The automation department of a group of plants needs an enclosed cell that feeds three kinds of loose small parts, finds them wherever they lie, puts them together and presses them home. Its lines change variants several times a month, and feeders built for one part stand idle between orders. One operator tends several cells, so the stores must be refilled, and good and rejected assemblies taken away, while the cell runs. Plant fitters must be able to replace every motor, gear and bearing from trade catalogues.

The department is a machine-building shop with two fitters. It can't pay for moulding or die tools. The cell stands in a dry hall and moves between lines as one unit.

| Need | Target or limit |
|---|---|
| Volume | 20 cells a year |
| Parts | three kinds, up to 14 mm in any direction |
| Store for each kind | at least 1.5 litres |
| Joining | stack 14 mm across, pressed from 22 to 18 mm high with 75 N |
| Time for one assembly of three parts | 12 s |
| Change of variant | 10 minutes, hand tools |
| Payload, tool and work | 4 kg, centred 60 mm from the mount |
| Tool mount | ISO 9409-1-31.5-4-M5, for the plants' existing tools |
| Floor space, doors shut | 1,700 x 1,900 mm |
| Height | 2,300 mm |
| Mass | 750 kg |
| Supply | 230 V, 16 A socket, 2.5 kW; air at 6 bar |
| Openings in the guard | ISO 13857 |
| Push on any window | 200 N, guard stays closed |
| Cost | €60,000 a cell in parts and labour; €25,000 for all tooling |

The designer's answer:

**Three kinds of parts, no tracks made for them**

The ten-minute change decides the feeding. Bowl feeders would orient the parts well, but each bowl is made for one part. I use a plain vibrating tray for each kind instead. It drops parts onto a backlit platform, a camera finds them, and a gripper fetches them. The platform shakes in x, y and z, which spreads the parts and turns them over.

The cameras hang on a portal, not on the gripper, so they can look while the gripper is busy. Their lenses end 1,000 mm above the plates.

Each tray stands outside the guard for most of its length and can be filled at any time. Behind its gate it holds 345 x 97.6 x 62.6 mm, or 2.1 litres. Two spring leaves carry it, each 44 wide, 0.8 thick and 40 mm free. Together they give 2 x 190,000 x 44 x 0.8³ / 40³ = 134 N/mm, which swings at 50 Hz with a reduced mass of 1.35 kg. A throw of 1 mm bends them to 3 x 190,000 x 0.8 / 40² = 285 MPa.

**Carrying 4 kg to the far corner**

For twelve seconds I want one trip for three parts, so the tool carries three grippers. On a four-axis arm they would all point down, and each would need its own lift to keep idle fingers clear of the 25 mm rim round a platform. A six-axis arm can carry them on a crown, each tilted 18° outward. The wrist sets one upright and swings the others up.

A finished arm would be quick to fit, but its gears and motors come from one supplier. The brief wants catalogue spares, so I build the arm round standard servos and strain wave reducers and buy its controller complete.

The far corner of the pick areas lies 432 by 350 mm from the arm's vertical axis, or 556 mm. Links of 280 and 300 mm reach 580 mm to the wrist.

With 4 kg centred 60 mm beyond the flange, and links estimated at 4.5, 2.5, 2 and 0.7 kg, holding the arm level takes:

| Axis | Needed, N m | Rated, N m |
|---|---|---|
| J2 | 39.2 N x 0.704 m + 28 = 56 | 63 |
| J3 | 39.2 x 0.424 + 8 = 25 | 34 |
| J4 | 39.2 x 0.124 + 0.1 = 5.0 | 5.4 |
| J5 | 39.2 x 0.124 + 0.1 = 5.0 | 7.8 |

J6's 3.3 N m would allow the load to sit 84 mm off its axis, but J4 allows only about 50. J1 carries no weight. Its peak of 74 N m accelerates the loaded, outstretched arm (about 3 kg m²) at 25 rad/s². The reducers set these limits: J2's 400 W motor alone would give 1.27 x 80 = 102 N m.

From J1 to J5 the motor sits beside its reducer and drives it by a belt. A motor in line would be simpler, but at J1 to J4 it would block the hollow shaft, and at J5 it would stand out beside the wrist. The shafts take the motor looms, three air tubes and the tool lead, so nothing hangs outside until the forearm. There the tool's lines leave as a spiral of twelve turns that pays out for J5 and J6.

The five large arm bodies are sand-cast in A356. Milling the upper arm from solid would start with a block of 394 x 114 x 107 mm, 13 kg. Die casting would break the tooling limit, while sand casting asks only for patterns and core boxes, 1 to 1.5° of draft and 2 mm of stock on machined faces. The arm's covers are printed in PA12, again without tools.

**The frame and the table**

The base is welded mainly from 70 x 70 x 4 tube. The arm stands over two bearers, with its bolts 6 mm from their centre lines. At J2's peak of 137 N m each bearer takes 137 / 0.12 = 1,140 N. With its ends held it bends 0.023 mm over 850 mm, which moves the tool by about 0.3 mm at full stretch. The pocket's mouth is 15.9 mm wide for a 14 mm part and forgives that.

Table and shelf are 20 mm aluminium. In steel they would weigh 105 kg more and take an estimated 650 kg past the limit.

The controls stand in an annex on the same base, with transformer and arm controller low and the cabinet at eye height. A separate cabinet would give more room, but the cell would no longer move as one unit. Lifting points aren't in the model yet; they have to be worked out from the cell's centre of mass.

**Loading from above, pressing from above**

Press and gripper both want the space over the pocket. I let a shuttle carry the pocket 50 mm from the arm to the press. A 16 mm cylinder at 6 bar, taken at three quarters, gives 0.75 x 0.6 x 201 = 90 N; a 12 mm one would give 51 N. Its end stop sets the height of 18 mm.

Shuttle and press sit on one plate, located by two pins and held by four M6 screws. A change of variant means that plate with its five sensor plugs and four tubes, three platform plates with two thumb screws each, and the fingers.

**Open to parts, shut to hands**

Each tray passes its parts under a gate 19 mm high, enough for one layer of the largest. Behind it lie 207 mm of roof, where ISO 13857 asks 120. Finished parts fall through holes 38 mm square with 235 mm of duct and table above them, where 200 is asked. So both bins can come out while the cell runs.

The guard is 40 mm slotted profile with 6 mm polycarbonate slid into the slots. A welded guard would need jigs and drilled windows; here a saw and a drilling jig do most of the work. Two clear screens close the feed opening round the trays.

Two emergency stops and the door lock each drop the feeders' and platforms' supply, vent the air and brake the arm. The arm controller stays on, so the arm can be taught at low speed with the door open.

**Building and servicing it**

The base is welded, coated and levelled first. Then follow table, arm, chutes, nest, platforms, shelf and hoppers, the portal, the transformer and controllers, the guard with the cabinet in it, and last the bins. The table's bushes are bonded in round the cables before the roof and the door go on. Each guard connector is tightened through a key hole before the next piece covers it. The end of the annex unscrews for filters and cable glands.

**Against the brief**

- Volume: not shown. No piece needs a moulding or die tool, but 20 cells a year leave the two fitters 2.6 weeks for each, and their hours are still to be added up.
- Parts: met up to 14 mm. The fingers close from 17 to 11 mm, so smaller parts need other fingers.
- Stores: met, 2.1 litres, filled from outside. How a full tray shifts the 50 Hz tuning is to be tested. Parts that ride with the tray lower it, so the leaves' thickness must first be worked out for a full store.
- Joining: met, 90 N and 18 mm.
- 12 s and the 10-minute change: to be tested.
- Payload: not shown yet, even for holding. J4 is the tightest, at 5.0 of 5.4 N m, nearly all of it the load itself. But half of J2's 56 of 63 N m rests on estimated links, and a quarter more would use up its rating, so their masses must be taken from the model before release.
- Tool mount: met for threads, pitch circle and pin. The flange's own screws are countersunk, as cap heads would leave only 2 mm of depth for a tool's centring spigot. That frees 5 mm; the plants' spigots are to be measured against it, and a longer one must be relieved.
- Floor space: met, 1,502 x 1,702 mm over trays, stop button and door handle.
- Height: met, 2,055 mm.
- Mass: 650 kg estimated, to be weighed.
- Supply: the large loads add up to 2,000 + 960 + 105 = 3,065 VA, inside 16 A. Whether the cell stays at 2.5 kW is to be measured. As the ratings exceed that, the controller must cap the arm at 1,200 VA, which its specification doesn't name yet and which may cost cycle time. The loads then add up to 1,200 + 960 + 105 = 2,265 VA and leave 235 for losses.
- Openings: met at gates, chutes and the table's two cable holes. A plain grommet there would leave a hole 36 mm wide, which asks for 120 mm where the table gives 20. So split rubber bushes fill both holes round the cables, and are bonded in against a push from below. Still open is the annex's front, with gaps of 43 x 71 mm beside the vision controller and 31 mm beside the transformer. These ask for 850 mm: either the reach to the moving parts is shown to be that long, or they get blanking plates.
- Push of 200 N: met for the windows in slots, where the largest bows up to 48 mm and draws 3.5 mm out of each side slot, of 10 mm held. The screwed panes at the annex's end bear on posts and rails, but are still to be tested. Left free, the edges of the feed screens would open a slot that I estimate at up to 15 mm. Two H-shaped strips hold them together between the trays, also to be tested.
- Catalogue spares: met. J6's motor and gear come as one unit, and the wrist's ball bearing is bonded into its cheek, which makes it slower to change.
- Cost: not costed, so both limits stay open until parts, labour and patterns are priced. Sand patterns, printed covers, folded sheet and slotted profile serve it.

One weak spot I can't accept as it is: the arm can reach past the windows, and only the controller's safe zones keep it off them. So the controller and the encoders of J1 to J5 are bought to PL d, and the zones are set back from the windows by the arm's stopping distance; that may cost speed near the door. The zones take the tool as round about J6, whose encoder then needs no rating.

But the encoders sit on the motors, ahead of the belts, and a belt that breaks or jumps would mislead them. The brakes sit there too, so a broken belt leaves its joint unheld, and the arm could drop on someone who teaches it with the door open. Until a belt's failure is ruled out, or caught with the joint held, the arm as a whole misses PL d, and nothing in the model below catches it yet. Next:

1. Work out whether the belts are strong enough to rule this out, or how their failure is caught and the joint held without its belt; release waits for this.
2. On the first cell, measure the arm's stopping distance and the cell's power, and set the zones and the cap by them.

design.py (build123d, millimetres) builds the pieces and their assembly, and ends with product, the parts list, where each made piece names the folder of its shop programs. Its other words: bodies: what moves as one, the first standing still; joins: how the copies of a body hold; joints: a tree, each at 0 in the pose drawn; stops: copies that meet at the end of a range; couples: gears, screws, belts and cables; springs: their two ends; cables: drawn only; order: each copy with the way it comes from, and how far; show: about six seconds of the product at work; bends: pressed aside as the other moves; yearly: how many are made in a year; spec: the ratings, loads, sizes and flows of such a product; drives: what moves each axis; tools: tool points with their payload. Part 1 of 6:

FILE: design.py
"""Enclosed flexible feeding and assembly cell: three hopper lanes, three vibrating platforms, cameras, a six-axis arm and a nest."""

import functools
import math
from bisect import bisect
from collections import namedtuple
from itertools import accumulate

from build123d import *


# ============================== Sizes

SIDES = (-1, 1)

# Standard parts
PITCH = {2.5: 0.45, 3: 0.5, 4: 0.7, 5: 0.8, 6: 1, 8: 1.25, 10: 1.5, 12: 1.75, 16: 2}
CLEAR = {2.5: 2.9, 3: 3.4, 4: 4.5, 5: 5.5, 6: 6.6, 8: 9, 10: 11}  # ISO 273, medium
CAP_HEAD = {2.5: (4.5, 2), 3: (5.5, 2.5), 4: (7, 3), 5: (8.5, 4), 6: (10, 5), 8: (13, 6), 10: (16, 8)}  # ISO 4762: head, key
BUTTON_HEAD = {3: (5.7, 1.65, 2), 4: (7.6, 2.2, 2.5), 5: (9.5, 2.75, 3), 6: (10.5, 3.3, 4), 8: (14, 4.4, 5)}  # ISO 7380: head, height, key
SINK = 2.24  # ISO 10642: head over thread
THIN_NUT, LOCK_NUT = (24, 8), (8, 4.7, 6.2)  # ISO 4035 M16: flats, height; ISO 7040 M5: flats, height of the thread, height
PANEL_NUT_H = 3
PIN_GRIP = 0.03  # holes for m6 dowels and diamond pins are reamed this much under
RIVET_NUTS = {6: (9, 14.5), 8: (11, 17)}  # hole, length as set
CLINCH_NUTS = {3: (4.2, 6.3, 1.5), 4: (5.4, 7.9, 2)}  # hole, body, height
RING_T, RING_REACH = 0.8, 13  # earth points

# The cell
WIDTH, BAY, LENGTH, HEIGHT = 1060, 1000, 1650, 2050
ANNEX = 650  # width of the control annex
LANE_PITCH = 265
LANES = [BAY / 2 + k * LANE_PITCH for k in (-1, 0, 1)]
PICK_X = 290  # middle of the platforms, under the cameras

# Welded base
TUBE, TUBE_WALL, TUBE_R = 70, 4, 6  # EN 10219 hollow section
FOOT_Z, FOOT_PLATE = 80, 12
LOW_Z = FOOT_Z + FOOT_PLATE  # underside of the lower rails
LOW_TOP = LOW_Z + TUBE
FRAME_Z = 650  # top of the upper rails
MID_POST_X = 335
RUNNERS_X = (TUBE / 2, MID_POST_X, 565, 895, WIDTH - TUBE / 2)
BEARERS_Y = (430, 550)  # under the arm
FLOOR_T = 6
SHELF_OUT, SHELF_TUBE, SHELF_WALL, SHELF_Z, SHELF_IN = 140, 40, 3, 780, 65
SHELF_SCREWS = [(SHELF_TUBE / 2 - SHELF_OUT, y) for y in (80, 368, 632, 920)] + [(SHELF_TUBE / 2, y) for y in (368, 632)]
PLATE_T = 20  # table and shelf
SHELF_TOP, TABLE_Z = SHELF_Z + PLATE_T, FRAME_Z + PLATE_T
TABLE_X, TABLE_Y = (125, 1015), (45, 955)
TABLE_SCREWS_X, TABLE_SCREW_IN = (320, 580, 960), 56
BEARER_SCREWS_X = (510, 860)
FOOT_PAD, FOOT_H, FOOT_LUG = 80, 120, 85
FEET = [(x, y) for y in (TUBE / 2, BAY - TUBE / 2) for x in (TUBE / 2, WIDTH - TUBE / 2)] + [(x, LENGTH - TUBE / 2) for x in (TUBE / 2, ANNEX - TUBE / 2)]
VENT = 4.5  # in each welded-up tube
HANGER_W, HANGER_DROP, HANGER_T, HANGERS_X = 130, 37, 3, (493, 915)  # carry the cables under the table
FRAME_EARTH = (520, 1190)
KICK_T, KICK_SCREWS_Y = 1.5, (120, 500, 880)

# Bins
BIN_W, BIN_L, BIN_H, BIN_T, BIN_HEM = 360, 570, 370, 1.2, 14
RED_BIN, WHITE_BIN = (145, 405), (720, 295)
GUIDE_W, GUIDE_H, GUIDE_T, GUIDE_PLAY = 20, 50, 3, 4
BIN_RUNNERS, BIN_RUNNER_L = 440, MID_POST_X - 1.5 * TUBE  # the red bin slides on two, this far apart
STOP_L, BIN_SENSOR, BIN_SENSOR_Z, BIN_SENSOR_GAP = 400, (12, 45), 30, 0.3  # the stop behind each bin, and the sensor in it

# Guard, of 40 x 40 profile with 8 mm slots
PROFILE, SLOT, LIP, SLOT_WIDE, SLOT_DEEP, CORE = 40, 8.2, 4.4, 20, 12.2, 6.8
CORE_THREAD, KEY_HOLE = 26, 7  # depth of the M8 in each end; hole for the key that tightens a connector
MID, SILL_SINK = PROFILE / 2, 15.6  # the sills' screws sit under the slot
TOP_Z = HEIGHT - MID  # centre lines of the rails
SILL_Z = FRAME_Z + MID
FEED_Z, CABINET_RAIL_Z, ANNEX_RAIL_Z = 1046, 866, 1340
JAMB_X, STUB_Y = 100, 140
SHELF_POSTS_Y = (MID, STUB_Y, BAY - STUB_Y, BAY - MID)
ANNEX_SPAN = ANNEX - 2 * PROFILE
DOOR_SILL_SCREWS, REAR_SILL_SCREWS, KICK_RAIL_SCREWS, ANNEX_SILL_SCREWS = (200, 560, 920), (720, 940), (200, 800), (195, 375)
PANE_T, PANE_IN = 6, 10  # polycarbonate, and how far it enters the slots
DOOR_GAP, DOOR_SWING = 3, 110
DOOR_X = (JAMB_X + MID + DOOR_GAP, WIDTH - PROFILE - DOOR_GAP)
DOOR_Z = (FRAME_Z + PROFILE + DOOR_GAP, HEIGHT - PROFILE - DOOR_GAP)
OPENINGS = {
    "Hopper": (BAY - 2 * PROFILE, TOP_Z - FEED_Z - PROFILE),
    "Feed": (STUB_Y - 3 * MID, FEED_Z - SHELF_TOP - 3 * MID),
    "Corner": (JAMB_X - 3 * MID, TOP_Z - SHELF_TOP - 3 * MID),
    "Door": (DOOR_X[1] - DOOR_X[0] - 2 * PROFILE, DOOR_Z[1] - DOOR_Z[0] - 2 * PROFILE),
    "Side": (BAY - 3 * PROFILE, TOP_Z - SILL_Z - 2 * PROFILE),
    "Rear": (WIDTH - ANNEX - PROFILE, TOP_Z - SILL_Z - PROFILE),
    "Annex lower": (ANNEX_SPAN, ANNEX_RAIL_Z - LOW_TOP - 3 * MID),
    "Annex upper": (ANNEX_SPAN, TOP_Z - ANNEX_RAIL_Z - PROFILE),
}
HINGES_Z, HINGE_H, HINGE_LEAF, HINGE_T, HINGE_R = (850, 1350, 1850), 48, 32, 5, 6
HANDLE_Z, HANDLE_PITCH, HANDLE_OUT = 948, 112, 42
LOCK_L, LOCK_W, LOCK_D, LOCK_PITCH, TONGUE_T = 120, 40, 34, 90, 6
ROOF_T, ROOF_IN = 2, 9
BAY_ROOF_SCREWS = [(x, y) for x in (MID, WIDTH - MID) for y in (150, 850)] + [(x, MID) for x in (300, 760)] + [(x, BAY - MID) for x in (300, 835)]
ANNEX_ROOF_SCREWS = [(x, y) for x in (MID, ANNEX - MID) for y in (1130, 1520)]
SCREEN_EDGE = 18  # beyond the screws
SCREEN_Y, SCREEN_GAP, SCREEN_SCREWS = (STUB_Y - SCREEN_EDGE, BAY - STUB_Y + SCREEN_EDGE), 5, ((830, 890), (950, 1005))  # clear screens round the trays
SCREEN_GROOVE = (SCREEN_Y[1] - SCREEN_Y[0] + 12, PANE_T + 0.6, 10)  # length, width and depth; the lower screen stands in the shelf
SCREEN_GROOVE_AT, SCREEN_LEAD_IN = (PROFILE + PANE_T / 2, BAY / 2), 0.5
SCREEN_STRIP = (151, 21.5, 1.5)  # length, height and thickness of the H that holds both screens' edges between two trays
SCREEN_RAIL_PITCH = 60  # between each two trays a pair of screws holds the upper screen to the window's rail
SCREEN_RAIL_SCREWS = [(y + (LANE_PITCH + s * SCREEN_RAIL_PITCH) / 2, FEED_Z) for y in LANES[:-1] for s in SIDES]
SERVICE_X, SERVICE_Z = (5, ANNEX - 5), ((LOW_TOP + 10, ANNEX_RAIL_Z - 2), (ANNEX_RAIL_Z + 2, HEIGHT - 10))  # the annex's end unscrews, for the filters and the glands
SERVICE_SCREWS = ((250, 755, 1260), (1420, 1960))
ANGLE, ANGLE_W, ANGLE_T, ANGLE_SCREW = 40, 36, 5, 20  # brackets where a rail in line covers a key hole
SCREEN_BUSH, SCREEN_HOLE = (8, 15, 0.8), 9  # sleeve, collar and its thickness; the hole leaves the sheet room to expand
LEAD_NOTCH, LEAD_Y = (12, 20), -62  # for each feeder's lead, from its lane
BLANK_T, BLANK_SCREWS = 1.5, (BAY + 22, BAY + 62)
ANNEX_GUARD_T, ANNEX_GUARD_LIP, ANNEX_GUARD_SCREWS = 3, 20, (210, 375, 540)
CABLE_SLOT = 18  # between the annex guard and the rear rail; a finger slot to ISO 13857
STOP_AT, STOP_BOX = (WIDTH, 150, SILL_Z + PROFILE), (68, 68, 53)  # the second emergency stop, round the corner from the door's handle
AIR_UNIT_Z, INLET_Z = 900, 400

# Control column
CABINET_Y, CABINET_Z = (BAY + 2, LENGTH - PROFILE - 2), (CABINET_RAIL_Z + MID, HEIGHT - PROFILE)
CABINET_W, CABINET_H, CABINET_D, CABINET_T = CABINET_Y[1] - CABINET_Y[0], CABINET_Z[1] - CABINET_Z[0], 200, 1.5
CABINET_AT = (0, sum(CABINET_Y) / 2, sum(CABINET_Z) / 2)
CABINET_LIP, CABINET_SCREWS = 32, 300
LID_W, LID_H, LID_D, SEAL_T, SEAL_SQUEEZE, LID_SWING = 576, 1104, 18, 2, 1, 100
BARREL_D, BARREL_L, BARREL_PIN, BARREL_LIFT, BARRELS = 12, 30, 7, 20, (-400, 400)
PANEL, PANEL_CUT, PANEL_SCREWS, SCREEN = (264, 186, 6), (232, 154), (248, 170), (206, 127)
PANEL_AT, LATCH_AT = (13, -10), (-240, -13)  # from the door's middle, seen from the front
LATCH_PLATE, LATCH_SCREWS, LATCH_CAM = (24, 104), 88, 44
PLATE_W, PLATE_H, BACK_T, BOSS_D, BOSS_H = 520, 780, 2.5, 8.7, 12  # back plate
PLATE_SCREWS = (PLATE_W - 30, PLATE_H - 30)
RAIL_L, RAIL_W, RAIL_H, RAIL_SCREWS = 440, 35, 7.5, 420  # EN 60715 top-hat rail
DUCTS = (175, -45, -265)
DEVICES = {  # width, height, depth, grams, finish, as sold
    "Main breaker": (36, 85, 70, 220, "light grey plastic", "circuit breaker 2-pole C16, 230 V"),
    "Earth leakage breaker": (54, 85, 70, 330, "light grey plastic", "residual current breaker 2-pole 25 A, 30 mA, type B"),
    "Branch breaker": (18, 85, 70, 110, "light grey plastic", "circuit breaker 1-pole C6, 230 V"),
    "Contactor": (45, 78, 85, 340, "dark grey plastic", "contactor 4-pole 20 A with mirror contact, coil 24 V"),
    "Power supply": (60, 130, 125, 1100, "aluminium", "rail power supply 230 V to 24 V 20 A"),
    "PLC": (110, 100, 75, 420, "dark grey plastic", "PLC with Ethernet, 14 inputs, 10 outputs, 24 V"),
    "IO module": (45, 100, 75, 190, "dark grey plastic", "PLC module, 16 inputs, 16 outputs, 24 V"),
    "Safety relay": (22.5, 100, 115, 200, "yellow plastic", "safety relay, two channels, manual reset, instant and delayed contacts, 24 V, PL e"),
    "Ethernet switch": (75, 110, 85, 480, "dark grey paint", "Ethernet switch, 16 ports, 24 V"),
    "Feeder controller": (74, 104, 110, 450, "light grey plastic", "vibratory feeder controller 230 V 2 A"),
    "Terminal row": (150, 55, 45, 300, "grey plastic", "row of 24 rail terminals 4 mm2, with earth terminals and fuses"),
}
RAILS = {  # height: devices from the left
    285: ("Main breaker", "Earth leakage breaker", "Branch breaker", "Branch breaker", "Branch breaker", "Contactor", "Contactor", "Power supply", "Power supply"),
    65: ("PLC", "IO module", "IO module", "Safety relay", "Safety relay", "Ethernet switch"),
    -155: ("Feeder controller", "Feeder controller", "Feeder controller", "Terminal row"),
}
FAN, FAN_SCREWS, FAN_AT, OUTLET_AT = 120, 105, (-170, -470), (170, 470)
ENTRY, ENTRY_AT, ENTRY_SCREWS = (220, 40), (120, -500), 240
TRANSFORMER_Y, TRANSFORMER_D, CONTROLLER_Z = (BAY + 1, LENGTH - TUBE - 1), 470, (320, 775)
CONTROLLER_Y, CONTROLLER_X = (BAY + 3, 1599), (-5, 422)
SWITCH_PLATE, CONTROLS = 22, {"Main switch": (1523, 648), "Panel stop": (1562, 672), "Reset button": (1560, 624)}  # under the touch panel
VISION_Y, VISION_H, VISION_D = (1085, 1567), 70, 300
LUGS_Y, LUG = (1110, 1260), 28  # within reach of the bay
TRANSFORMER_LEADS, CONTROLLER_LEADS, VISION_LEAD = [(1400, 250), (1320, 250)], [(1350, 700), (1320, 420), (1200, 560), (1225, 560), (1375, 700)], (1320, 810)  # glands
CABINET_EARTH, LID_EARTH = (-40, -425), (120, 10.5)  # on the back, and on the door's lower rim
TRANSFORMER_SCREWS = [(TRANSFORMER_D + LUG / 2, y) for y in LUGS_Y]

# Hopper lanes. x is the cell's, and heights are taken from the shelf.
TRAY_X, TRAY_W, TRAY_H, TRAY_T, TRAY_Z = (-358, 195), 100, 65, 1.2, 126
ROOF_X, GATE = -12, 19  # the fixed roof begins here. ISO 13857 asks 120 behind the slot under its lip, and the roof is 207 long
LID_X, LID_PAD, LID_PLAY = (TRAY_X[0] + TRAY_T + ROOF_X) / 2, (10, 8, 3), 2.6  # a rubber pad is squeezed into the play at each end of the fill lid
LID_HALF = ROOF_X - LID_PLAY - LID_X
LID_MAGNET = (20, 5, 8)  # the tray throws with 1.3 to 1.9 g all along, and two of these hold the lid down
PAD, PADS_X, PAD_SCREWS = (24, 50, 8), (-165, -60), 30
DRIVE_W, DRIVE_T, DRIVE_BASE_T = 60, 3, 12
DRIVE_IN = DRIVE_W - 2 * DRIVE_T
DRIVE_BASE_X, HOPPER_SCREWS_X = (-190, 25), (-120, -40)
BUFFER_D, BUFFER_H, BUFFER_STUD = 15, 15, 6
DRIVE_FOOT_Z, DRIVE_FEET_X, DRIVE_FOOT_Y = DRIVE_BASE_T + BUFFER_H, (-175, -5), 42
SIDE_X, SIDE_Z = (-269, 7), (DRIVE_FOOT_Z + 2 * DRIVE_T, 80)
CARRIER_X, CARRIER_Z = (-244, 7), (83, TRAY_Z - PAD[2])
WEIGHT_X, WEIGHT_Z, TRIM_T, WEIGHT_SCREWS = (-291, -251), (28, 108), 10, [(-261, 44), (-261, 66)]
LEAN, THROW, TONGUE_X, TONGUE_W, TONGUE_H = 28, 1, -72, 16, 14  # the throw runs close to both centres of mass, so the drive does not pitch
PACKS_X, MAGNET_X, AXLE_Z, AXLE, AXLE_PITCH = (-205, -22), -140, 46, 14, 54
LEAF_W, LEAF_T, LEAF_SCREWS, STRIP_T = 44, 0.8, 22, 3  # tuned to 50 Hz
MAGNET, AIR_GAP, ARMATURE, ARMATURE_Z = (28, 44, 56), 2, (10, 22), 46
MAGNET_LEAD = (11, 5)  # height and length of its boot
SOCKET_AT, SOCKET_D = (-108, 64), 14
DRIVE_EARTH, CARRIER_EARTH = (-80, 48), (-100, 102)

# Vibrating platforms. Heights are taken from the top of the riser.
RISER_L, RISER_W, RISER_H, RISER_T, RISER_SHIFT, RISER_FOOT = 338, 170, 95, 4, 7, 22
RISER_SCREWS = (120, RISER_W + RISER_FOOT)
CASING_L, CASING_H, CASING_T, CASING_FOOT, CASING_SCREWS = 280, 88, 1.5, 14, (300, 100)
STAGE_L, STAGE_W, STAGE_T, STAGE_GAP = 190, 130, 6, 18
STAGE_SPACER = (15, 15)  # the lowest stage is bolted hard to the riser, so that the coils push against the table
STAGE_Z = [STAGE_SPACER[1] + k * (STAGE_T + STAGE_GAP) for k in range(3)]
STAGE_FEET, STAGE_POSTS, STAGE_HUB = (130, 100), (164, 90), (56, 90)
FLEXURE_W, FLEXURE_T, FLEXURE_SCREWS, LIFT_W, LIFT_T, SPACER_H = 70, 0.3, 40, 40, 0.8, 8  # the stages swing at 32, 36 and 52 Hz
CLAMP_W, CLAMP_T, CLAMP_SCREWS = 10, 2.5, 24  # the leaves are clamped across their whole width
TOP_STAGE_Z = STAGE_Z[2] + STAGE_T + 2 * SPACER_H + LIFT_T
COIL_AT, COIL_SCREWS, SHAKE, HOP = 50, 28, 0.5, 1  # the level strokes spread the parts, and the upright one turns them over
TRAY_PLATE, PICK_AREA, PLATE_FLOOR, LIGHT_H = (215, 170, 30), (195, 150), 5, 16
LIGHT_SCREWS, LIGHT_LEAD, THUMB_SCREWS, THUMB_L = (205, 100), (60, 14), [(0, s * 80) for s in SIDES], 40
LIGHT_Z = TOP_STAGE_Z + STAGE_T
DRIVER, DRIVER_X, DRIVER_SCREWS = (28, 130, 64), 123, 110

# Camera portal, of 80 x 80 profile
HEAVY, PORTAL_X, BEAM_Z, BRACE = 2 * PROFILE, 165, 1860, 110
PORTAL_POSTS = [(PORTAL_X, TABLE_Y[0] + PROFILE), (PORTAL_X, TABLE_Y[1] - PROFILE)]
BEAM_TOP, BRACE_SCREW, BRACE_WALL = BEAM_Z + HEAVY, 70, 9
CAMERA, CAMERA_SCREWS, LENS, CAMERA_Z, BRACKET_T, BRACKET_W = (29, 29, 42), 20, (28, 70), BEAM_TOP + 8, 3, 60
C_MOUNT = {"d": 25.4, "pitch": 0.794, "from": [0, 0, 0], "to": [0, 0, 4]}  # 1-32 UN
NEST_CAMERA_Y, NEST_CAMERA_Z, NEST_CAMERA_OUT = 425, 1800, 125
SHROUD_TOP, SHROUD_FOOT, SHROUD_LEAN, SHROUD_T = (270, 18), (85, 1040), 6, 2  # x and half width; half width and height; degrees
SHROUD_WING = ((0, 20), (620, 125), (810, 20))  # down the edge, out from it; no deeper than the back is wide
TIE_X, TIE_Y, TIE_TAB, WASHER_T = PORTAL_X - PROFILE - MID, [y for x, y in PORTAL_POSTS], 60, 0.7  # the rail that holds the shrouds' feet
VALVES, VALVES_Z = (60, 180, 50), 1170

# Nest and chutes
NEST_POST, NEST_Z = (655, 150), 828
NEST_BASE, NEST_PLATE = (110, 90, 12), (110, 90, 30)
NEST_TOP = NEST_Z + NEST_BASE[2] + NEST_PLATE[2]
NEST_SCREWS, NEST_PINS = (92, 72), [(-46, 0), (46, 10)]  # one pin is offset, so that the plate goes on one way only
Ram = namedtuple("Ram", "bore stroke side length pitch screw rod out thread")  # compact air cylinders
PRESS_RAM, SHUTTLE_RAM, RAM_PORT = Ram(16, 10, 29, 45, 18, 4, 8, 4.5, 4), Ram(20, 50, 35.5, 87, 22, 5, 10, 6, 6), 6
SWITCH, SWITCH_SINK, SWITCH_SLOTS = (4, 20), 1.7, 8  # cylinder switches lie in round slots, this far under the face and apart
SENSOR_BOX, SENSOR_BOX_Z, SENSOR_BOX_SCREWS, SENSOR_PORTS = (30, 120, 18), 750, 100, [14 * k - 35 for k in range(6)]  # on the nest's post
PRESS_X, PILLAR_H, PILLARS, BRIDGE_T = -18, 40, 60, 8
LOAD_X = PRESS_X + SHUTTLE_RAM.stroke  # where the arm reaches the pocket
WORK_D, WORK_PRESSED = 14, 18  # this nest is for a variant 14 across, which is pressed from 22 to 18 high
SHUTTLE, POCKET, SENSOR_Z, SENSOR_EYE = (40, 40, 12), (WORK_D + 0.3, 8), 10, 6
SENSOR_D, SENSOR_THREAD, SENSOR_OUT = 8, 14, 16  # M8 x 1, IEC 60947-5-2
PUNCH_L = PILLAR_H + BRIDGE_T + POCKET[1] - PRESS_RAM.out - PRESS_RAM.stroke - WORK_PRESSED  # the cylinder's end stop sets the pressed height
END_PLATE, END_SCREWS = (70, 42, 5), [(s * 27, -9) for s in SIDES]
SHUTTLE_END = NEST_PLATE[0] / 2 + END_PLATE[2] - SHUTTLE_RAM.out
SHUTTLE_STUD, STUD_IN = 20, 9.5  # its length, and how far it enters the shuttle, whose hole stops short of the pocket
REJECT_X, GOOD_X, CHUTE_Y, CHUTE_H, CHUTE_T = (480, 570), (632, 840), (200, 300), 215, 1.5
OUTLET, FUNNEL_SLOPE = 38, 48  # each chute narrows to a square hole in the table. ISO 13857 asks 200 behind it, and the ducts give 235
SHIELD_X, SHIELD_H, CHUTE_FOOT = (545, 735), 305, 22
CHUTE_SCREWS = [(x, CHUTE_Y[1] + 14) for x in (520, 800)] + [(x, CHUTE_Y[0] - 14) for x in (525, 780)]
SLIDE_X, SLIDE_SLOPE, SLIDE_HANG = (318, 574), 23, (420, 480)  # carries rejects to the red bin
SLIDE_SCREWS = [(sum(SLIDE_HANG) / 2, y) for y in (CHUTE_Y[0] - 14, CHUTE_Y[1] + 14)]
CABLE_HOLES, CABLE_HOLE = [(880, 490), (760, 130)], 40
CABLE_BUSHES = {  # diameter and place of each cable and tube in these holes
    "Arm": [(10, 0, -7), (10, 0, 7), (4, 12, 0)],
    "Nest": [(5, -10, 10), (4, -5, 5), (4, 0, 0), (4, 5, -5), (4, 10, -10)],
}

# The six-axis arm: 580 reach
ARM_AT, ARM_HEADING = (625, 490), 180
SHOULDER_H, UPPER_ARM, ELBOW_OFFSET, FOREARM, WRIST = 327, 280, 10, 300, 64
POSE = {"J1": 31, "J2": -110, "J3": 45, "J4": 0, "J5": -25, "J6": 0}
AXES = {  # range, degrees a second, N m rated and peak, servo, reducer, ratio, distance of the belt's pulleys
    "J1": ((-230, 230), 460, 34, 74, 400, 20, 80, 63),
    "J2": ((-115, 113), 360, 63, 137, 400, 25, 80, 96),
    "J3": ((-205, 55), 280, 34, 74, 200, 20, 80, 150),
    "J4": ((-230, 230), 560, 5.4, 18, 100, 14, 50, 42),
    "J5": ((-125, 120), 420, 7.8, 23, 50, 11, 80, 90),
    "J6": ((-400, 400), 750, 3.3, 8.3, 30, 8, 50, 0),
}
Reducer = namedtuple("Reducer", "flange thick circle count screw body depth out_z out out_circle out_count out_screw bore hub hub_z hub_circle teeth grams")
REDUCERS = {  # hollow strain wave units with a crossed roller bearing; z = 0 is the seat of the flange
    25: Reducer(115, 9, 102, 12, 4, 90, 27.5, 21, 76, 57, 12, 4, 29, 42, 33.5, 35.5, 60, (1000, 420, 200)),
    20: Reducer(95, 8, 84, 12, 3, 74, 25.5, 19, 62, 46, 8, 4, 21, 34, 31.5, 27.5, 44, (660, 276, 120)),
    14: Reducer(74, 7, 64, 8, 3, 54, 26, 19, 45, 34, 8, 3, 14, 27, 32.5, 20.5, 34, (340, 142, 74)),
    11: Reducer(66, 5, 58, 6, 3, 50, 8, 13, 36, 24, 6, 3, 14, 27, 12, 20.5, 34, (170, 60, 40)),
}
Servo = namedtuple("Servo", "frame length pilot circle screw count shaft belt_z grams")
SERVOS = {  # by watts; z = 0 is the face, and belt_z the middle of the belt
    400: Servo(60, 105, 50, 70, 5, 4, 14, 17, (820, 330, 330, 90)),
    200: Servo(60, 90, 50, 70, 5, 4, 14, 17, (560, 220, 330, 90)),
    100: Servo(40, 80, 30, 46, 4, 2, 8, 14, (300, 110, 170, 60)),
    50: Servo(40, 68, 30, 46, 4, 2, 8, 14, (190, 70, 170, 60)),
    30: Servo(28, 60, 20, 33, 2.5, 2, 5, 0, (100, 35, 70, 30)),
}
BELT_PITCH, BELT_W, BELT_BACK, BELT_LAND, PULLEY_W, PILOT = 3, 9, 0.8, 0.38, 13, 2  # HTD 3M
BELT_TOOTH, GROOVE = ((1, 0), (0.5, 1.1)), ((1.15, 0), (0.65, 1.3))  # half widths and depths
MOTOR_PLATE, MOTOR_PLATE_SCREWS, STANDOFF = (64, 86, 6), (48, 74), 35
SOCKET_OUT, J6_MOTOR_Z, LEAD_BOOT = 10, 14, (8, 2.2)  # J6's motor has a flying lead instead, which leaves it on J5's axis
MARK_D, MARK_DEPTH = 1.8, 1.5  # a dimple on both links of each axis: at zero they stand in line, and the encoder's turn count is set
LOOM, TOOL_LOOM = 14.2, 6.6  # bores of the clips that hold the bundle on each side of a joint
CLIP_W, CLIP_T, CLIP_WALL, CLIP_EAR, GUIDE_FLOOR = 10, 1.6, 1.2, 5.5, 1.5
CLIP_REACH, CLIP_H = LOOM / 2 + CLIP_EAR, LOOM / 2 + CLIP_WALL + 0.1
GRIPS_OF, GRIP_SQUEEZE = {20: (13, 5), 14: (10, 3)}, 0.25  # bore and length of the rubber bushes that hold it in the elbow and in the forearm
STOCK, DRAFT, SKIN = 2, 1, 2.5  # machining stock and draft of the castings; wall of the covers

# Base: x forward, z up from the table
FOOT, FOOT_T, ARM_BOLTS, ARM_PIN, ARM_PINS = 160, 16, 132, 12, [(-30, -70), (30, 70)]
BASE_R, BASE_REAR, BASE_HALF, BASE_WALL, BASE_H, DECK_T = 72, -135, 50, 5, 151, 12
DECK_SCREWS = [(46, 46), (46, -46), (-12, 64), (-12, -64), (-126, 41), (-126, -41)]
HATCH, HATCH_Z, HATCH_SCREWS, HATCH_T = (66, 112), 76, (80, 110), 4
BOARD, BOARD_Z, BOARD_SCREWS, BOARD_OFF = (62, 60), 24, (54, 52), 7
BRAKE_PLUGS, SUPPLY_PLUG, RELEASE_PLUG, BACKUP_PLUG = [(9 * k - 22.5, 17) for k in range(6)], (-16, -24), (0.5, -24), (16, -24)
CELL_HOLDER, HOLDER_HOLES = (0, -1), (46.5, -12)  # Keystone 2460, for an AA cell
ARM_EARTH, BASE_CLIP = (0, 20), (-12, 50.5)
ARM_SOCKETS, AIR_PORTS = [(-20, -20), (20, -20)], [(x, -46) for x in (-18, 0, 18)]
J1_OUT = BASE_H + DECK_T + REDUCERS[20].out_z
TURRET_R, TURRET_TOP = 80, J1_OUT + 10

# Shoulder: the origin is on J2, x forward, y up, z along the axis
FOOT_Y, SHOULDER_FOOT, SHOULDER_SCREWS, SHOULDER_PINS = TURRET_TOP - SHOULDER_H, (146, 12, 60), (128, 36), 132
CHEEK_R, CHEEK_Z, J2_SEAT = 64, (-69, -24), -42
CASE_HALF, CASE_TOP, CASE_END, CASE_WALL, J2_WALL = 54, -59.5, 34, 5, 6
CASE_SCREWS, CHEEK_SCREW, LOOM_X = [(s * 49, FOOT_Y + 5) for s in SIDES], (0, 57), 41
SHOULDER_COVER_H, MOTOR_CAP_H = 41, 12.5
LOOM_WAY = math.degrees(math.atan2(AXES["J2"][7], -LOOM_X))  # from the hole beside the motor to the axis
SHOULDER_GUIDE_H, SHOULDER_LEGS = 19, [(37.5, -55.7), (0, -55)]  # the first leg carries the clip

# Upper arm: the origin is on J2, x toward J3. Rows are x, y0, y1, z0, z1, fullness and the height of the widest line
UPPER_Z, UPPER_SPLIT, J3_SEAT, BARREL_R, BARREL_FLOOR = (48, 84), 81, 65, 44, 10
UPPER_ROWS = [(-57, -57, 57, 20, 130, 4, 80), (40, -54, 54, 20, 130, 4, 80), (140, -51, 51, 20, 130, 4, 80), (240, -54, 54, 20, 130, 4, 80), (337, -57, 57, 20, 130, 4, 80)]
POD_X, POD_HALF, POD_Z = (81, 166), 36, -13
UPPER_POCKETS = ((46, 76), (172, 224))
UPPER_GUIDE_X, UPPER_GUIDE_HALF, UPPER_GUIDE_H, UPPER_LEGS = (34, 306), 26, 25, [(x, CLIP_REACH) for x in (41.5, 233)]
UPPER_SCREWS = [(-46, 0), (62, 44), (62, -44), (200, 44), (200, -44), (326, 0)]

# Elbow: the origin is on J3, x along the forearm
ELBOW_SPLIT, J4_SEAT, RING_X, RING_R, PAD_R = -20, 103, 88, 42, 42
ELBOW_ROWS = [(-49, -49, 49, -70, 44, (4, 5), 0), (30, -47, 52, -70, 44, (4, 5), 0), (66, -40, 55, -70, 44, (3, 5), 0), (J4_SEAT + 4, -33, 53, -70, 43, (2, 5), 0)]
ELBOW_COVER_ROWS = ELBOW_ROWS[:3] + [(RING_X - 0.5, -36, 54, -70, 44, (3, 5), 0)]
ELBOW_SCREWS, J4_FEET, J4_MOTOR_Y = [(-41, 0), (66, -33), (66, 48)], [(38, -31), (38, 37)], 0
SHIM, SHIM_T = 14, 1  # peel shims under the motor bracket's feet set the belt's tension

# Forearm: the origin is on J4 abreast of J3, z along J5
J4_OUT = J4_SEAT + REDUCERS[14].out_z
NECK_X, SPIGOT, NECK_SCREW_X, COVER_X, FORK_X = J4_OUT + 6, (70, 16), 137, 168, 241
FORK_Z, DRIVE_CHEEK, J5_SEAT, J5_WALL, SUPPORT_T = 25, 45, 37, 5, 8
FORE_ROWS = [(NECK_X - 4, -42, 42, -42, 42, 2, 0), (150, -42, 42, -43, 45, 2.3, 0), (190, -42, 42, -48, 67, 4, 0), (245, -41, 41, -48, 67, 4, 0), (FOREARM + 41, -41, 41, -48, 67, 4, 0)]
SUPPORT_SCREWS, SUPPORT_PINS = [(x, s * 29) for x in (198, 228) for s in SIDES], [(213, s * 29) for s in SIDES]
J5_MOTOR_TURN, J5_POCKET = -12, 24  # so turned, the motor's screws can be reached with the belt on
COIL_Y, COIL_R, COIL_PITCH, COIL_TURNS = 60, 11, 10, 12  # the tool's lines are bonded into a spiral, 830 long, which pays out for J5 and J6
BELT_COVER_SCREWS, CABLE_COVER_SCREWS, AIR_EXIT_X, AIR_EXIT_D = [(179, 0), (257, 0)], [(257, s * 18) for s in SIDES], 157, 14

# Wrist and tool: z along J6, the origin on J5, x along J5
WRIST_W, WRIST_Z, WRIST_BORE, WRIST_CORNERS, WRIST_CAP_H = 48, (-28, 40), 37, 36, 14
WRIST_BOSS, WRIST_LIPS, WRIST_SEAT, WRIST_SEAT_L, TRUNNION_BORE = 42, 26, 32, 4, 14  # two lips of the boss centre the wrist on the reducer; the trunnion is pressed into the seat
BEARING, BEARING_SEAT = (20, 32, 7), 32.02  # 6804; its outer ring slides into an H7 bore
J6_FLANGE, J6_OUT, J6_OUT_D, J6_CIRCLE = 6, 55, 30, 13
TOOL_D, TOOL_CIRCLE, TOOL_PILOT = 40, 31.5, 20  # ISO 9409-1-31.5-4-M5
CROWN_R, CROWN_T, CROWN_ARM, CROWN_TILT, CROWN_WASHER = 23, 4, 26, 18, 0.6
CROWN_CLIP = (0, 7.5)
GRIPPER, GRIPPER_SCREWS, JAW_AT, JAW_TRAVEL, JAW_H = (30, 24, 42), 22, 9, 3, 12
GRIPPER_PORT, PINION_R, FINGER_L, FINGER_T = 34, 2, 50, 4


# ============================== Modelling aids


X, Y, Z = Vector(1, 0, 0), Vector(0, 1, 0), Vector(0, 0, 1)
UP = (Align.CENTER, Align.CENTER, Align.MIN)
DOWN = (Align.CENTER, Align.CENTER, Align.MAX)


def facing(point, way, x_dir=None):
    """A place whose z points along way; if that is level, its y points up."""
    way = Vector(way).normalized()
    return Location(Plane(Vector(point), x_dir or (X if abs(way.Z) > 0.999 else Z.cross(way)), way))


def ring(diameter, count, start=0.0, at=(0, 0)):
    return [(at[0] + x, at[1] + y) for x, y in (polar(diameter / 2, start + 360 * k / count) for k in range(count))]


def grid(dx, dy, at=(0, 0)):
    return [(at[0] + i * dx / 2, at[1] + j * dy / 2) for i in SIDES for j in SIDES]


def level(points, z):
    return [(x, y, z) for x, y in points]


def block(xs, ys, zs, mode=Mode.ADD):
    """Adds a box between these limits to the part being built."""
    with Locations((min(xs), min(ys), min(zs))):
        Box(*(abs(b - a) for a, b in (xs, ys, zs)), align=Align.MIN, mode=mode)


def pegs(points, way, d, length, mode=Mode.ADD):
    with Locations(*[facing(p, way) for p in points]):
        Cylinder(d / 2, length, align=UP, mode=mode)


def holes(points, way, d, depth):
    pegs(points, way, d, depth, Mode.SUBTRACT)


def lead_in(points, way, d, wide):
    """A 90 degree cone from wide at each mouth down to d."""
    with Locations(*[facing(p, way) for p in points]):
        Cone(wide / 2, d / 2, (wide - d) / 2, align=UP, mode=Mode.SUBTRACT)


def sunk_holes(points, way, thread, depth):
    holes(points, way, CLEAR[thread], depth)
    lead_in(points, way, CLEAR[thread], SINK * thread)


def zero_mark(link, start, way):
    """Cuts a dimple where a line from start meets the link."""
    holes([link.part.find_intersection_points(Axis(start, way))[0][0] - way], way, MARK_D, MARK_DEPTH + 1)


def prism(points, plane, amount, mode=Mode.ADD, both=False):
    """Extrudes a polygon, whose corners may carry a radius as their third number."""
    extrude(plane * rounded_polygon(points), amount=amount, dir=plane.z_dir, mode=mode, both=both)


def rounded_polygon(points):
    with BuildSketch(mode=Mode.PRIVATE) as shape:
        corners = [p[:2] for p in points]
        turning = sum(a[0] * b[1] - a[1] * b[0] for a, b in zip(corners, corners[1:] + corners[:1]))
        Polygon(*(corners if turning > 0 else corners[::-1]), align=None)
        for p in points:
            if len(p) > 2 and p[2]:
                fillet(shape.vertices().sort_by_distance((p[0], p[1], 0))[0], p[2])
    return shape.sketch


def folded(points, t, radius=None):
    """The section of a folded sheet: one face runs through points, the metal lies to its left, and each bend has this inside radius."""
    radius, p = radius or t, [Vector(*q) for q in points]
    left = [Z.cross(b - a).normalized() for a, b in zip(p, p[1:])]
    near, far = [(*points[0], 0)], [(*tuple(p[0] + left[0] * t)[:2], 0)]
    for corner, a, b in zip(p[1:], left, left[1:]):
        inward = a.cross(b).Z > 0
        near.append((corner.X, corner.Y, radius + t * inward))
        far.append((*tuple(corner + (a + b) * (t / (1 + a.dot(b))))[:2], radius + t * (not inward)))
    return near + [(*points[-1], 0), (*tuple(p[-1] + left[-1] * t)[:2], 0)] + far[::-1]


def pan(length, width, depth, t):
    """Adds a tray folded from one blank: floor on z = 0, four walls, corners relieved and nearly shut."""
    for plane, across, along in ((Plane.YZ, width, length), (Plane.XZ, length, width)):
        prism(folded([(-across / 2, depth), (-across / 2, 0), (across / 2, 0), (across / 2, depth)], t), plane, along / 2 - 2 * t, both=True)
    for s in SIDES:
        block((t + 0.3 - length / 2, length / 2 - t - 0.3), (s * width / 2, s * (width / 2 - t)), (3 * t, depth))
        block((s * length / 2, s * (length / 2 - t)), (t + 0.3 - width / 2, width / 2 - t - 0.3), (3 * t, depth))


def flange(sheet, a, b, t, outline, angle=90):
    """Adds a flange to a sheet that lies on the plane sheet, t thick, and to the right of its edge a to b.
    outline: a height, or the corners (along, out) between the edge's ends. A positive angle folds toward z. Gives the flange's plane."""
    start, end = (sheet.from_local_coords(p) for p in (a, b))
    edge, length = Plane(start, end - start, sheet.z_dir).location, (end - start).length
    pivot = Pos(0, 0, 2 * t if angle > 0 else -t)
    face = Plane(edge * Plane.XZ.location) * rounded_polygon([(0, 0), (length, 0), (length, t), (0, t)])
    revolve(face, Axis((edge * pivot).position, (end - start) * angle), abs(angle))
    plane = Plane(edge * pivot * Rot(angle, 0, 0) * pivot.inverse())
    prism([(0, 0), *(outline if isinstance(outline, list) else [(0, outline), (length, outline)]), (length, 0)], plane, t)
    return plane


def sleeve(outside, bore, length):
    with BuildPart() as part:
        Cylinder(outside / 2, length, align=UP)
        Cylinder(bore / 2, length, align=UP, mode=Mode.SUBTRACT)
    return part.part


def drilled_plate(length, width, t, corner=0, openings=()):
    """A flat plate about the origin, on z = 0. openings: (diameter, points)."""
    with BuildPart() as plate:
        prism([(i * length / 2, j * width / 2, corner) for i, j in ((-1, -1), (1, -1), (1, 1), (-1, 1))], Plane.XY, t)
        for d, points in openings:
            holes(level(points, 0), Z, d, t)
    return plate.part


def turned(profile, mode=Mode.ADD):
    """Revolves an (r, z) profile about z."""
    revolve(Plane.XZ * rounded_polygon(profile), Axis.Z, mode=mode)


def cross_section(x, y0, y1, z0, z1, n, mid, slope):
    """The outline across x. n: 2 an ellipse, 3 full, 6 nearly square, above and below mid. Both halves lean in by slope, the draft."""
    y, half, edges = (y0 + y1) / 2, (y1 - y0) / 2, []
    for high, power in zip((z1 - mid, z0 - mid), n):
        lean = min(slope * abs(high), 0.6 * half)
        turns = [k * math.pi / 400 for k in range(401)]
        rise = [abs(math.sin(t)) ** (2 / power) if 0 < k < 400 else 0 for k, t in enumerate(turns)]
        fine = [Vector(x, y + (half - lean * r) * math.copysign(abs(math.cos(t)) ** (2 / power), math.cos(t)), mid + high * r) for t, r in zip(turns, rise)]
        run = [0, *accumulate((b - a).length for a, b in zip(fine, fine[1:]))]
        spots = [(bisect(run, s := run[-1] * k / 12) - 1, s) for k in range(1, 12)]
        points = [fine[0], *(fine[i] + (fine[i + 1] - fine[i]) * ((s - run[i]) / (run[i + 1] - run[i])) for i, s in spots), fine[-1]]
        ways = [Vector(0, -lean, way * high).normalized() * (run[-1] / 12) for way in (1, -1)]
        edges.append(Edge.make_spline(points, ways, parameters=list(range(13)), scale=False))
    return Wire(edges)


def closing(row, depth, how):
    """Rows that close an end over depth: as a barrel about "z", or "flat" with an edge of that radius."""
    x, y0, y1, z0, z1, n, mid = row
    y, out = (y0 + y1) / 2, []
    for f in (0.12, 0.2, 0.3, 0.4, 0.5, 0.6, 0.7, 0.8, 0.87, 0.93, 0.97, 0.99, 1):
        fy, fz = (f, 1 - (1 - f) ** 4 * 1.3) if how == "z" else (1, 1)
        edge = abs(depth) * (1 - f) * (how == "flat")
        out.append((x + depth * (1 - math.sqrt(1 - f * f)), y + (y0 - y) * fy + edge, y + (y1 - y) * fy - edge, mid + (z0 - mid) * fz + edge, mid + (z1 - mid) * fz - edge, n, mid))
    return out


def evened(rows):
    """Rows at even steps, on curves that pass through the given ones and never overshoot them."""
    flat = [(*r[:5], *(r[5] if isinstance(r[5], tuple) else (r[5], r[5])), r[6]) for r in rows]
    steps = [math.hypot(b[0] - a[0], max(abs(v - u) for u, v in zip(a[1:5], b[1:5]))) for a, b in zip(flat, flat[1:])]
    rates = [[(v - u) / h for u, v in zip(a, b)] for a, b, h in zip(flat, flat[1:], steps)]
    slopes = [rates[0], *([2 * p * q / (p + q) if p * q > 0 else 0 for p, q in zip(a, b)] for a, b in zip(rates, rates[1:])), rates[-1]]
    out, count = [], min(max(round(sum(steps) / 15), 20), 40)
    for i in range(count):
        s, k = i * sum(steps) / (count - 1), 0
        while k < len(steps) - 1 and s > steps[k]:
            s, k = s - steps[k], k + 1
        t, h = s / steps[k], steps[k]
        r = [(1 + 2 * t) * (1 - t) ** 2 * a + t * (1 - t) ** 2 * h * p + t * t * (3 - 2 * t) * b + t * t * (t - 1) * h * q for a, b, p, q in zip(flat[k], flat[k + 1], slopes[k], slopes[k + 1])]
        out.append((*r[:5], (r[5], r[6]), r[7]))
    return out


@functools.cache
def lofted(rows, wall=0.0, start=None, end=None):
    """A smooth solid along x through rows. start, end: (depth, "z" or "flat") closes that end. With wall: the room inside it."""
    rows = list(rows)
    if wall:
        near = [(rows[max(k - 1, 0)], rows[min(k + 1, len(rows) - 1)]) for k in range(len(rows))]
        rows = [(r[0], *(r[i] + wall * math.hypot(1, (b[i] - a[i]) / (b[0] - a[0])) * (1 if i % 2 else -1) for i in range(1, 5)), *r[5:]) for r, (a, b) in zip(rows, near)]
    for way, how in ((1, start), (-1, end)):
        first, rest = (rows[0], rows[1:]) if way > 0 else (rows[-1], rows[-2::-1])
        first = (first[0] + way * (wall if how else -bool(wall)), *first[1:])
        rows = ((closing(first, way * max(how[0] - wall, 1), how[1]) if how else [first]) + rest)[::way]
    rows = evened(rows)
    near = [(rows[max(k - 1, 0)], rows[min(k + 1, len(rows) - 1)]) for k in range(len(rows))]
    steep = [min(math.hypot(1, max(abs(b[1] - a[1]), abs(b[2] - a[2])) / (b[0] - a[0])), 4) for a, b in near]
    return Solid.make_loft([cross_section(*r, math.tan(math.radians(1.5)) * s) for r, s in zip(rows, steep)])


def within(solid, xs=(-500, 500), zs=(-500, 500)):
    with BuildPart(mode=Mode.PRIVATE) as piece:
        add(solid)
        block(xs, (-500, 500), zs, Mode.INTERSECT)
    return piece.part


# ============================== Pieces


# ---- Screws, nuts and pins


def screw_with_head(d, length, head, key):
    """head: the (r, z) outline from the shank round to the axis."""
    with BuildPart() as screw:
        turned([(0, -length), (0.4 * d, -length), (d / 2, 0.1 * d - length), *head])
        with BuildSketch(Plane.XY.offset(head[-1][1])):
            RegularPolygon(key / 2, 6, major_radius=False)
        extrude(amount=-0.4 * d, mode=Mode.SUBTRACT)
    return screw.part


def make_cap_screw(d, length):
    r = CAP_HEAD[d][0] / 2
    return screw_with_head(d, length, [(d / 2, 0), (r, 0), (r, 0.9 * d), (r - 0.1 * d, d), (0, d)], CAP_HEAD[d][1])


def make_button_screw(d, length):
    across, high, key = BUTTON_HEAD[d]
    return screw_with_head(d, length, [(d / 2, 0), (across / 2, 0), (across / 2, 0.15 * high), (0.4 * across, 0.65 * high), (0.22 * across + 0.2, high), (0, high)], key)


def make_countersunk_screw(d, length):
    return screw_with_head(d, length, [(d / 2, (1 - SINK) * d / 2), (SINK * d / 2, 0), (0, 0)], BUTTON_HEAD[d][2])


def make_set_screw(d, length):
    return screw_with_head(d, length, [(d / 2, 0), (0, 0)], d / 2)


def make_thin_nut(d):
    with BuildPart() as nut:
        with BuildSketch():
            RegularPolygon(THIN_NUT[0] / 2, 6, major_radius=False)
            Circle(d / 2, mode=Mode.SUBTRACT)
        extrude(amount=THIN_NUT[1])
    return nut.part


def make_panel_nut(d):
    with BuildPart() as nut:
        with BuildSketch():
            RegularPolygon(d / 2 + 2, 6, major_radius=False, rotation=30)
            Circle(d / 2, mode=Mode.SUBTRACT)
        extrude(amount=-PANEL_NUT_H)
    return nut.part


def make_lock_nut():
    flats, thread, height = LOCK_NUT
    with BuildPart() as nut:
        with BuildSketch():
            RegularPolygon(flats / 2, 6, major_radius=False)
        extrude(amount=thread)
        Cylinder(flats / 2 - 0.3, height, align=UP)
        Hole(2.5)
    return nut.part


def make_rivet_nut(d):
    r, length = RIVET_NUTS[d][0] / 2, RIVET_NUTS[d][1]
    with BuildPart() as nut:
        turned([(d / 2 + 0.5, 0), (r + 1, 0), (r, -1), (r, -length), (d / 2, -length), (d / 2, d - length), (d / 2 + 0.5, d - length + 0.5)])
    return nut.part


def make_clinch_nut(d):
    shank, body, height = CLINCH_NUTS[d]
    with BuildPart() as nut:
        turned([(d / 2, -0.9), (shank / 2, -0.9), (shank / 2, 0), (body / 2, 0), (body / 2, height), (d / 2, height)])
    return nut.part


def make_earth_stud():
    with BuildPart() as stud:
        turned([(0, 0), (2.5, 0), (2.5, 11.4), (1.9, 12), (0, 12)])
    return stud.part


def make_ring_terminal():
    """The wire leaves along x."""
    with BuildPart() as terminal:
        Cylinder(4.75, RING_T, align=UP)
        block((0, RING_REACH - 4), (-2, 2), (0, RING_T))
        pegs([(RING_REACH, 0, 2.1)], -X, 4, 6)
        Hole(2.65)
    return terminal.part


def cable_bush(hole, length, wall=1.5):
    """Its collar lies under z = 0."""
    r = hole / 2
    with BuildPart() as bush:
        turned([(r - wall, -1.5), (r + 1.5, -1.5), (r + 1.5, 0), (r + 0.02, 0), (r + 0.02, length), (r - wall, length)])
    return bush.part


def make_dowel(d, length):
    with BuildPart() as pin:
        Cylinder(d / 2, length, align=UP)
        chamfer(pin.edges().filter_by(GeomType.CIRCLE), d / 10)
    return pin.part


def make_diamond_pin(d, length):
    """The half that stands out is relieved to two lands, which lie on the y axis."""
    with BuildPart() as pin:
        add(make_dowel(d, length))
        for s in SIDES:
            prism([(s * 0.14 * d, -d / 2), (s * 0.36 * d, 0), (s * 0.14 * d, d / 2), (s * d, d / 2), (s * d, -d / 2)], Plane.XY.offset(length / 2), length / 2, Mode.SUBTRACT)
    return pin.part


# ---- Welded base. Tubes lie along z from 0; on those that lie level, y is up.


def tube(length, size=TUBE, wall=TUBE_WALL, nuts=(), studs=()):
    """nuts: (across, along, thread) of the rivet nuts in the upper wall. studs: where feet reach through the lower wall."""
    with BuildPart() as bar:
        with BuildSketch():
            RectangleRounded(size, size, 1.5 * wall)
            RectangleRounded(size - 2 * wall, size - 2 * wall, 0.5 * wall, mode=Mode.SUBTRACT)
        extrude(amount=length)
        holes([(0, -size / 2, length / 2)], Y, VENT, wall)
        for across, along, thread in nuts:
            mouth, d = [(across, size / 2, along)], RIVET_NUTS[thread][0]
            holes(mouth, -Y, d, wall)
            lead_in(mouth, -Y, d, d + 2)
        for along in studs:
            holes([(0, -size / 2, along)], Y, 18, wall)
    return bar.part


def make_tall_leg():
    return tube(SHELF_Z - LOW_Z)


def make_short_leg():
    return tube(FRAME_Z - TUBE - LOW_Z)


def make_mid_post():
    return tube(FRAME_Z - TUBE - LOW_TOP)


def make_lower_rail():
    return tube(WIDTH - 2 * TUBE)


def make_cross_rail():
    return tube(BAY - 2 * TUBE)


def make_front_top_rail():
    return tube(WIDTH - TUBE, nuts=[(TABLE_SCREW_IN - TUBE / 2, x - TUBE, 8) for x in TABLE_SCREWS_X] + [((PROFILE - TUBE) / 2, x - TUBE, 6) for x in DOOR_SILL_SCREWS])


def make_rear_top_rail():
    return tube(WIDTH - TUBE, nuts=[(TUBE / 2 - TABLE_SCREW_IN, x - TUBE, 8) for x in TABLE_SCREWS_X] + [((TUBE - PROFILE) / 2, x - TUBE, 6) for x in REAR_SILL_SCREWS])


def make_hopper_side_rail():
    return tube(BAY - 2 * TUBE, nuts=[(1.5 * TUBE - JAMB_X, y - TUBE, 6) for y in KICK_RAIL_SCREWS])


def make_bearer():
    return tube(WIDTH - 3 * TUBE, nuts=[(0, x - 2 * TUBE, 8) for x in BEARER_SCREWS_X])


def make_annex_side_rail():
    return tube(LENGTH - BAY - TUBE, nuts=[((PROFILE - TUBE) / 2, PROFILE + s, 6) for s in ANNEX_SILL_SCREWS])


def make_annex_end_rail():
    return tube(ANNEX, nuts=[((TUBE - PROFILE) / 2, PROFILE + s, 6) for s in ANNEX_SILL_SCREWS], studs=[x for x, y in FEET[4:]])


def make_shelf_outer_bar():
    return tube(BAY, SHELF_TUBE, SHELF_WALL, [(0, y, 6) for x, y in SHELF_SCREWS if x < 0])


def make_shelf_inner_bar():
    return tube(BAY - 2 * TUBE, SHELF_TUBE, SHELF_WALL, [(0, y - TUBE, 6) for x, y in SHELF_SCREWS if x > 0])


def make_shelf_arm():
    return tube(SHELF_OUT - SHELF_TUBE, SHELF_TUBE, SHELF_WALL)


def make_bin_runner():
    return tube(BIN_RUNNER_L, SHELF_TUBE, SHELF_WALL)


def tube_plug(size, wall):
    with BuildPart() as plug:
        with BuildSketch():
            RectangleRounded(size, size, 1.5 * wall)
        extrude(amount=2)
        with BuildSketch():
            RectangleRounded(size - 2 * wall, size - 2 * wall, 0.5 * wall)
            Rectangle(size - 2 * wall - 4, size - 2 * wall - 4, mode=Mode.SUBTRACT)
        extrude(amount=-12)
    return plug.part


def make_tube_plug():
    return tube_plug(TUBE, TUBE_WALL)


def make_shelf_plug():
    return tube_plug(SHELF_TUBE, SHELF_WALL)


def make_foot_plate():
    with BuildPart() as plate:
        with BuildSketch():
            RectangleRounded(TUBE - 2, TUBE - 2, TUBE_R)
            Circle(8, mode=Mode.SUBTRACT)  # M16
        extrude(amount=FOOT_PLATE)
    return plate.part

def make_floor_plate():
    """Carries the transformer and the controller."""
    with BuildPart() as plate:
        block((0, ANNEX - TUBE / 2), (BAY + 1, LENGTH - TUBE), (0, FLOOR_T))
        block((TUBE + 10, ANNEX - TUBE - 10), (BAY - TUBE / 2, LENGTH - TUBE / 2), (0, FLOOR_T))
        holes(level(TRANSFORMER_SCREWS, 0), Z, 6, FLOOR_T)
        holes([(*FRAME_EARTH, 0)], Z, CLEAR[5], FLOOR_T)
    return plate.part


def make_cable_hanger():
    """Its legs end on z = 0."""
    half, low = HANGER_W / 2 + HANGER_T, -HANGER_DROP - HANGER_T
    with BuildPart() as hanger:
        prism(folded([(-half, 0), (-half, low), (half, low), (half, 0)], HANGER_T), Plane.XZ, 10, both=True)
    return hanger.part


def make_levelling_foot():
    with BuildPart() as foot:
        turned([(0, 0), (FOOT_PAD / 2, 0), (FOOT_PAD / 2, 9, 3), (13, 17), (8, 20), (8, FOOT_H), (0, FOOT_H)])
        prism([(-20, -22), (-20, 22), (-FOOT_LUG, 12, 8), (-FOOT_LUG, -12, 8)], Plane.XY, 3)  # lug for a floor anchor
        holes([(15 - FOOT_LUG, 0, 0)], Z, 11, 3)
    return foot.part


def make_table():
    with BuildPart() as table:
        with BuildSketch():
            with Locations((sum(TABLE_X) / 2, sum(TABLE_Y) / 2)):
                RectangleRounded(TABLE_X[1] - TABLE_X[0], TABLE_Y[1] - TABLE_Y[0], 5)
            with Locations(*[(xs[0] + CHUTE_T, CHUTE_Y[0] + CHUTE_T) for xs in (REJECT_X, GOOD_X)]):
                RectangleRounded(OUTLET, OUTLET, 6, align=Align.MIN, mode=Mode.SUBTRACT)
        extrude(amount=PLATE_T)
        holes(level(table_screws(), 0), Z, CLEAR[8], PLATE_T)
        sunk_holes(level(post_screws(), 0), Z, 8, PLATE_T)
        holes(level(CABLE_HOLES, 0), Z, CABLE_HOLE, PLATE_T)
        for d, points in table_threads().items():
            holes(level(points, 0), Z, d, PLATE_T)
    return table.part


def table_screws():
    return [(x, y) for x in TABLE_SCREWS_X for y in (TABLE_SCREW_IN, BAY - TABLE_SCREW_IN)] + [(x, y) for x in BEARER_SCREWS_X for y in BEARERS_Y]


def post_screws():
    return [p for at in (*PORTAL_POSTS, NEST_POST) for p in grid(PROFILE, PROFILE, at)]


def table_threads():
    """The holes for all that stands on the table or hangs under it; the largest take the arm's pins."""
    risers = [p for y in LANES for p in grid(*RISER_SCREWS, (PICK_X + RISER_SHIFT, y))]
    return {6: risers + CHUTE_SCREWS + SLIDE_SCREWS, 10: grid(ARM_BOLTS, ARM_BOLTS, ARM_AT), ARM_PIN - PIN_GRIP: [(ARM_AT[0] - x, ARM_AT[1] - y) for x, y in ARM_PINS]}


def make_shelf_plate():
    with BuildPart() as plate:
        with BuildSketch():
            with Locations(((SHELF_IN - SHELF_OUT) / 2, BAY / 2)):
                RectangleRounded(SHELF_OUT + SHELF_IN, BAY, 3)
        extrude(amount=PLATE_T)
        sunk_holes(level(SHELF_SCREWS, PLATE_T), -Z, 6, PLATE_T)
        sunk_holes([(PROFILE / 2, y, 0) for y in SHELF_POSTS_Y], Z, 8, PLATE_T)
        holes([(x, y, 0) for x in HOPPER_SCREWS_X for y in LANES], Z, 6, PLATE_T)
        holes([(SHELF_IN, y, PLATE_T / 2) for y in KICK_SCREWS_Y], -X, 5, 14)
        with BuildSketch(Plane.XY.offset(PLATE_T)):
            with Locations(SCREEN_GROOVE_AT):
                SlotOverall(*SCREEN_GROOVE[:2], rotation=90)
        extrude(amount=-SCREEN_GROOVE[2], mode=Mode.SUBTRACT)
        chamfer(plate.edges(Select.LAST).group_by(Axis.Z)[-1], SCREEN_LEAD_IN)
    return plate.part


def make_kick_plate():
    """Shuts the gap between the shelf and the table."""
    with BuildPart() as plate:
        block((0, KICK_T), (TUBE + 2, BAY - TUBE - 2), (FRAME_Z + PROFILE, SHELF_TOP))
        holes([(0, y, SHELF_Z + PLATE_T / 2) for y in KICK_SCREWS_Y], X, CLEAR[5], KICK_T)
    return plate.part


def steel_angle(height, length):
    with BuildPart() as angle:
        prism([(0, 0), (GUIDE_W, 0), (GUIDE_W, GUIDE_T), (GUIDE_T, GUIDE_T), (GUIDE_T, height), (0, height)], Plane.XY, length)
    return angle.part


def make_bin_guide():
    return steel_angle(GUIDE_H, BIN_L)


def make_red_bin_guide():
    return steel_angle(GUIDE_W, MID_POST_X)


def make_bin_stop():
    """The bin meets the face x = 0."""
    with BuildPart() as stop:
        add(steel_angle(GUIDE_H, STOP_L))
        holes([(0, BIN_SENSOR_Z, STOP_L / 2)], X, BIN_SENSOR[0], GUIDE_T)
    return stop.part


def make_bin_sensor():
    """Its face is z = 0."""
    with BuildPart() as sensor:
        Cylinder(BIN_SENSOR[0] / 2, BIN_SENSOR[1], align=UP)
    return sensor.part


def hem(plane, reach):
    """Adds the outward hem of a bin's wall, whose outer face is the plane's x = 0."""
    with BuildSketch(plane, mode=Mode.PRIVATE) as curl:
        with Locations((BIN_T / 2, BIN_H - 1.5 * BIN_T)):
            Circle(1.5 * BIN_T)
            Circle(BIN_T / 2, mode=Mode.SUBTRACT)
            Rectangle(4 * BIN_T, 4 * BIN_T, align=(Align.CENTER, Align.MAX), mode=Mode.SUBTRACT)
            with Locations((BIN_T, 0)):
                Rectangle(BIN_T, BIN_HEM, align=(Align.CENTER, Align.MAX))
    extrude(curl.sketch, amount=reach, both=True)


def make_red_bin_wrapper():
    """Floor and both ends."""
    top, half = BIN_H - 1.5 * BIN_T, BIN_W / 2 - BIN_T
    with BuildPart() as wrapper:
        prism(folded([(-BIN_L / 2, top), (-BIN_L / 2, 0), (BIN_L / 2, 0), (BIN_L / 2, top)], BIN_T), Plane.YZ, half, both=True)
        for s in SIDES:
            hem(Plane((0, s * BIN_L / 2, 0), Y * s, X * s), half)
    return wrapper.part


def make_red_bin_side():
    top = BIN_H - 1.5 * BIN_T
    with BuildPart() as side:
        prism([(-BIN_L / 2, 0, 2 * BIN_T), (BIN_L / 2, 0, 2 * BIN_T), (BIN_L / 2, top), (-BIN_L / 2, top)], Plane.YZ, -BIN_T)
        hem(Plane.XZ, BIN_L / 2)
    return side.part


def make_white_bin_wrapper():
    return make_red_bin_wrapper()


def make_white_bin_side():
    return make_red_bin_side()


# ---- Guard. Profiles lie along z from 0; on those that lie level, y is up.


def profile_section(cells=1):
    """The outline and the voids of a square profile, cells x 40 wide."""
    half = cells * MID
    slot = [(-SLOT / 2, 0), (-SLOT / 2, LIP), (-SLOT_WIDE / 2, LIP), (-SLOT_WIDE / 2, LIP + 3), (-5.6, SLOT_DEEP)]
    centres = [(k + 0.5) * PROFILE - half for k in range(cells)]
    side = [(1.5 - half, half), *((c + x, half - depth) for c in centres for x, depth in slot + [(-x, depth) for x, depth in slot[::-1]]), (half - 1.5, half)]
    all_round = lambda points: [[(round(x * c + y * s, 2), round(y * c - x * s, 2)) for x, y in points] for c, s in ((1, 0), (0, 1), (-1, 0), (0, -1))]
    corner = [(half - a, half - b) for a, b in ((2.2, 2.2), (7.8, 2.2), (7.8, 7.8), (2.2, 7.8))]
    middle = [[p for quarter in all_round([(-7.5, 36), (7.5, 36), (7.5, 30), (12, 25), (12, 16), (16, 12), (25, 12), (30, 7.5)]) for p in quarter]] if cells == 2 else []
    return [p for quarter in all_round(side) for p in quarter], all_round(corner) + middle, [(x, y) for x in centres for y in centres]
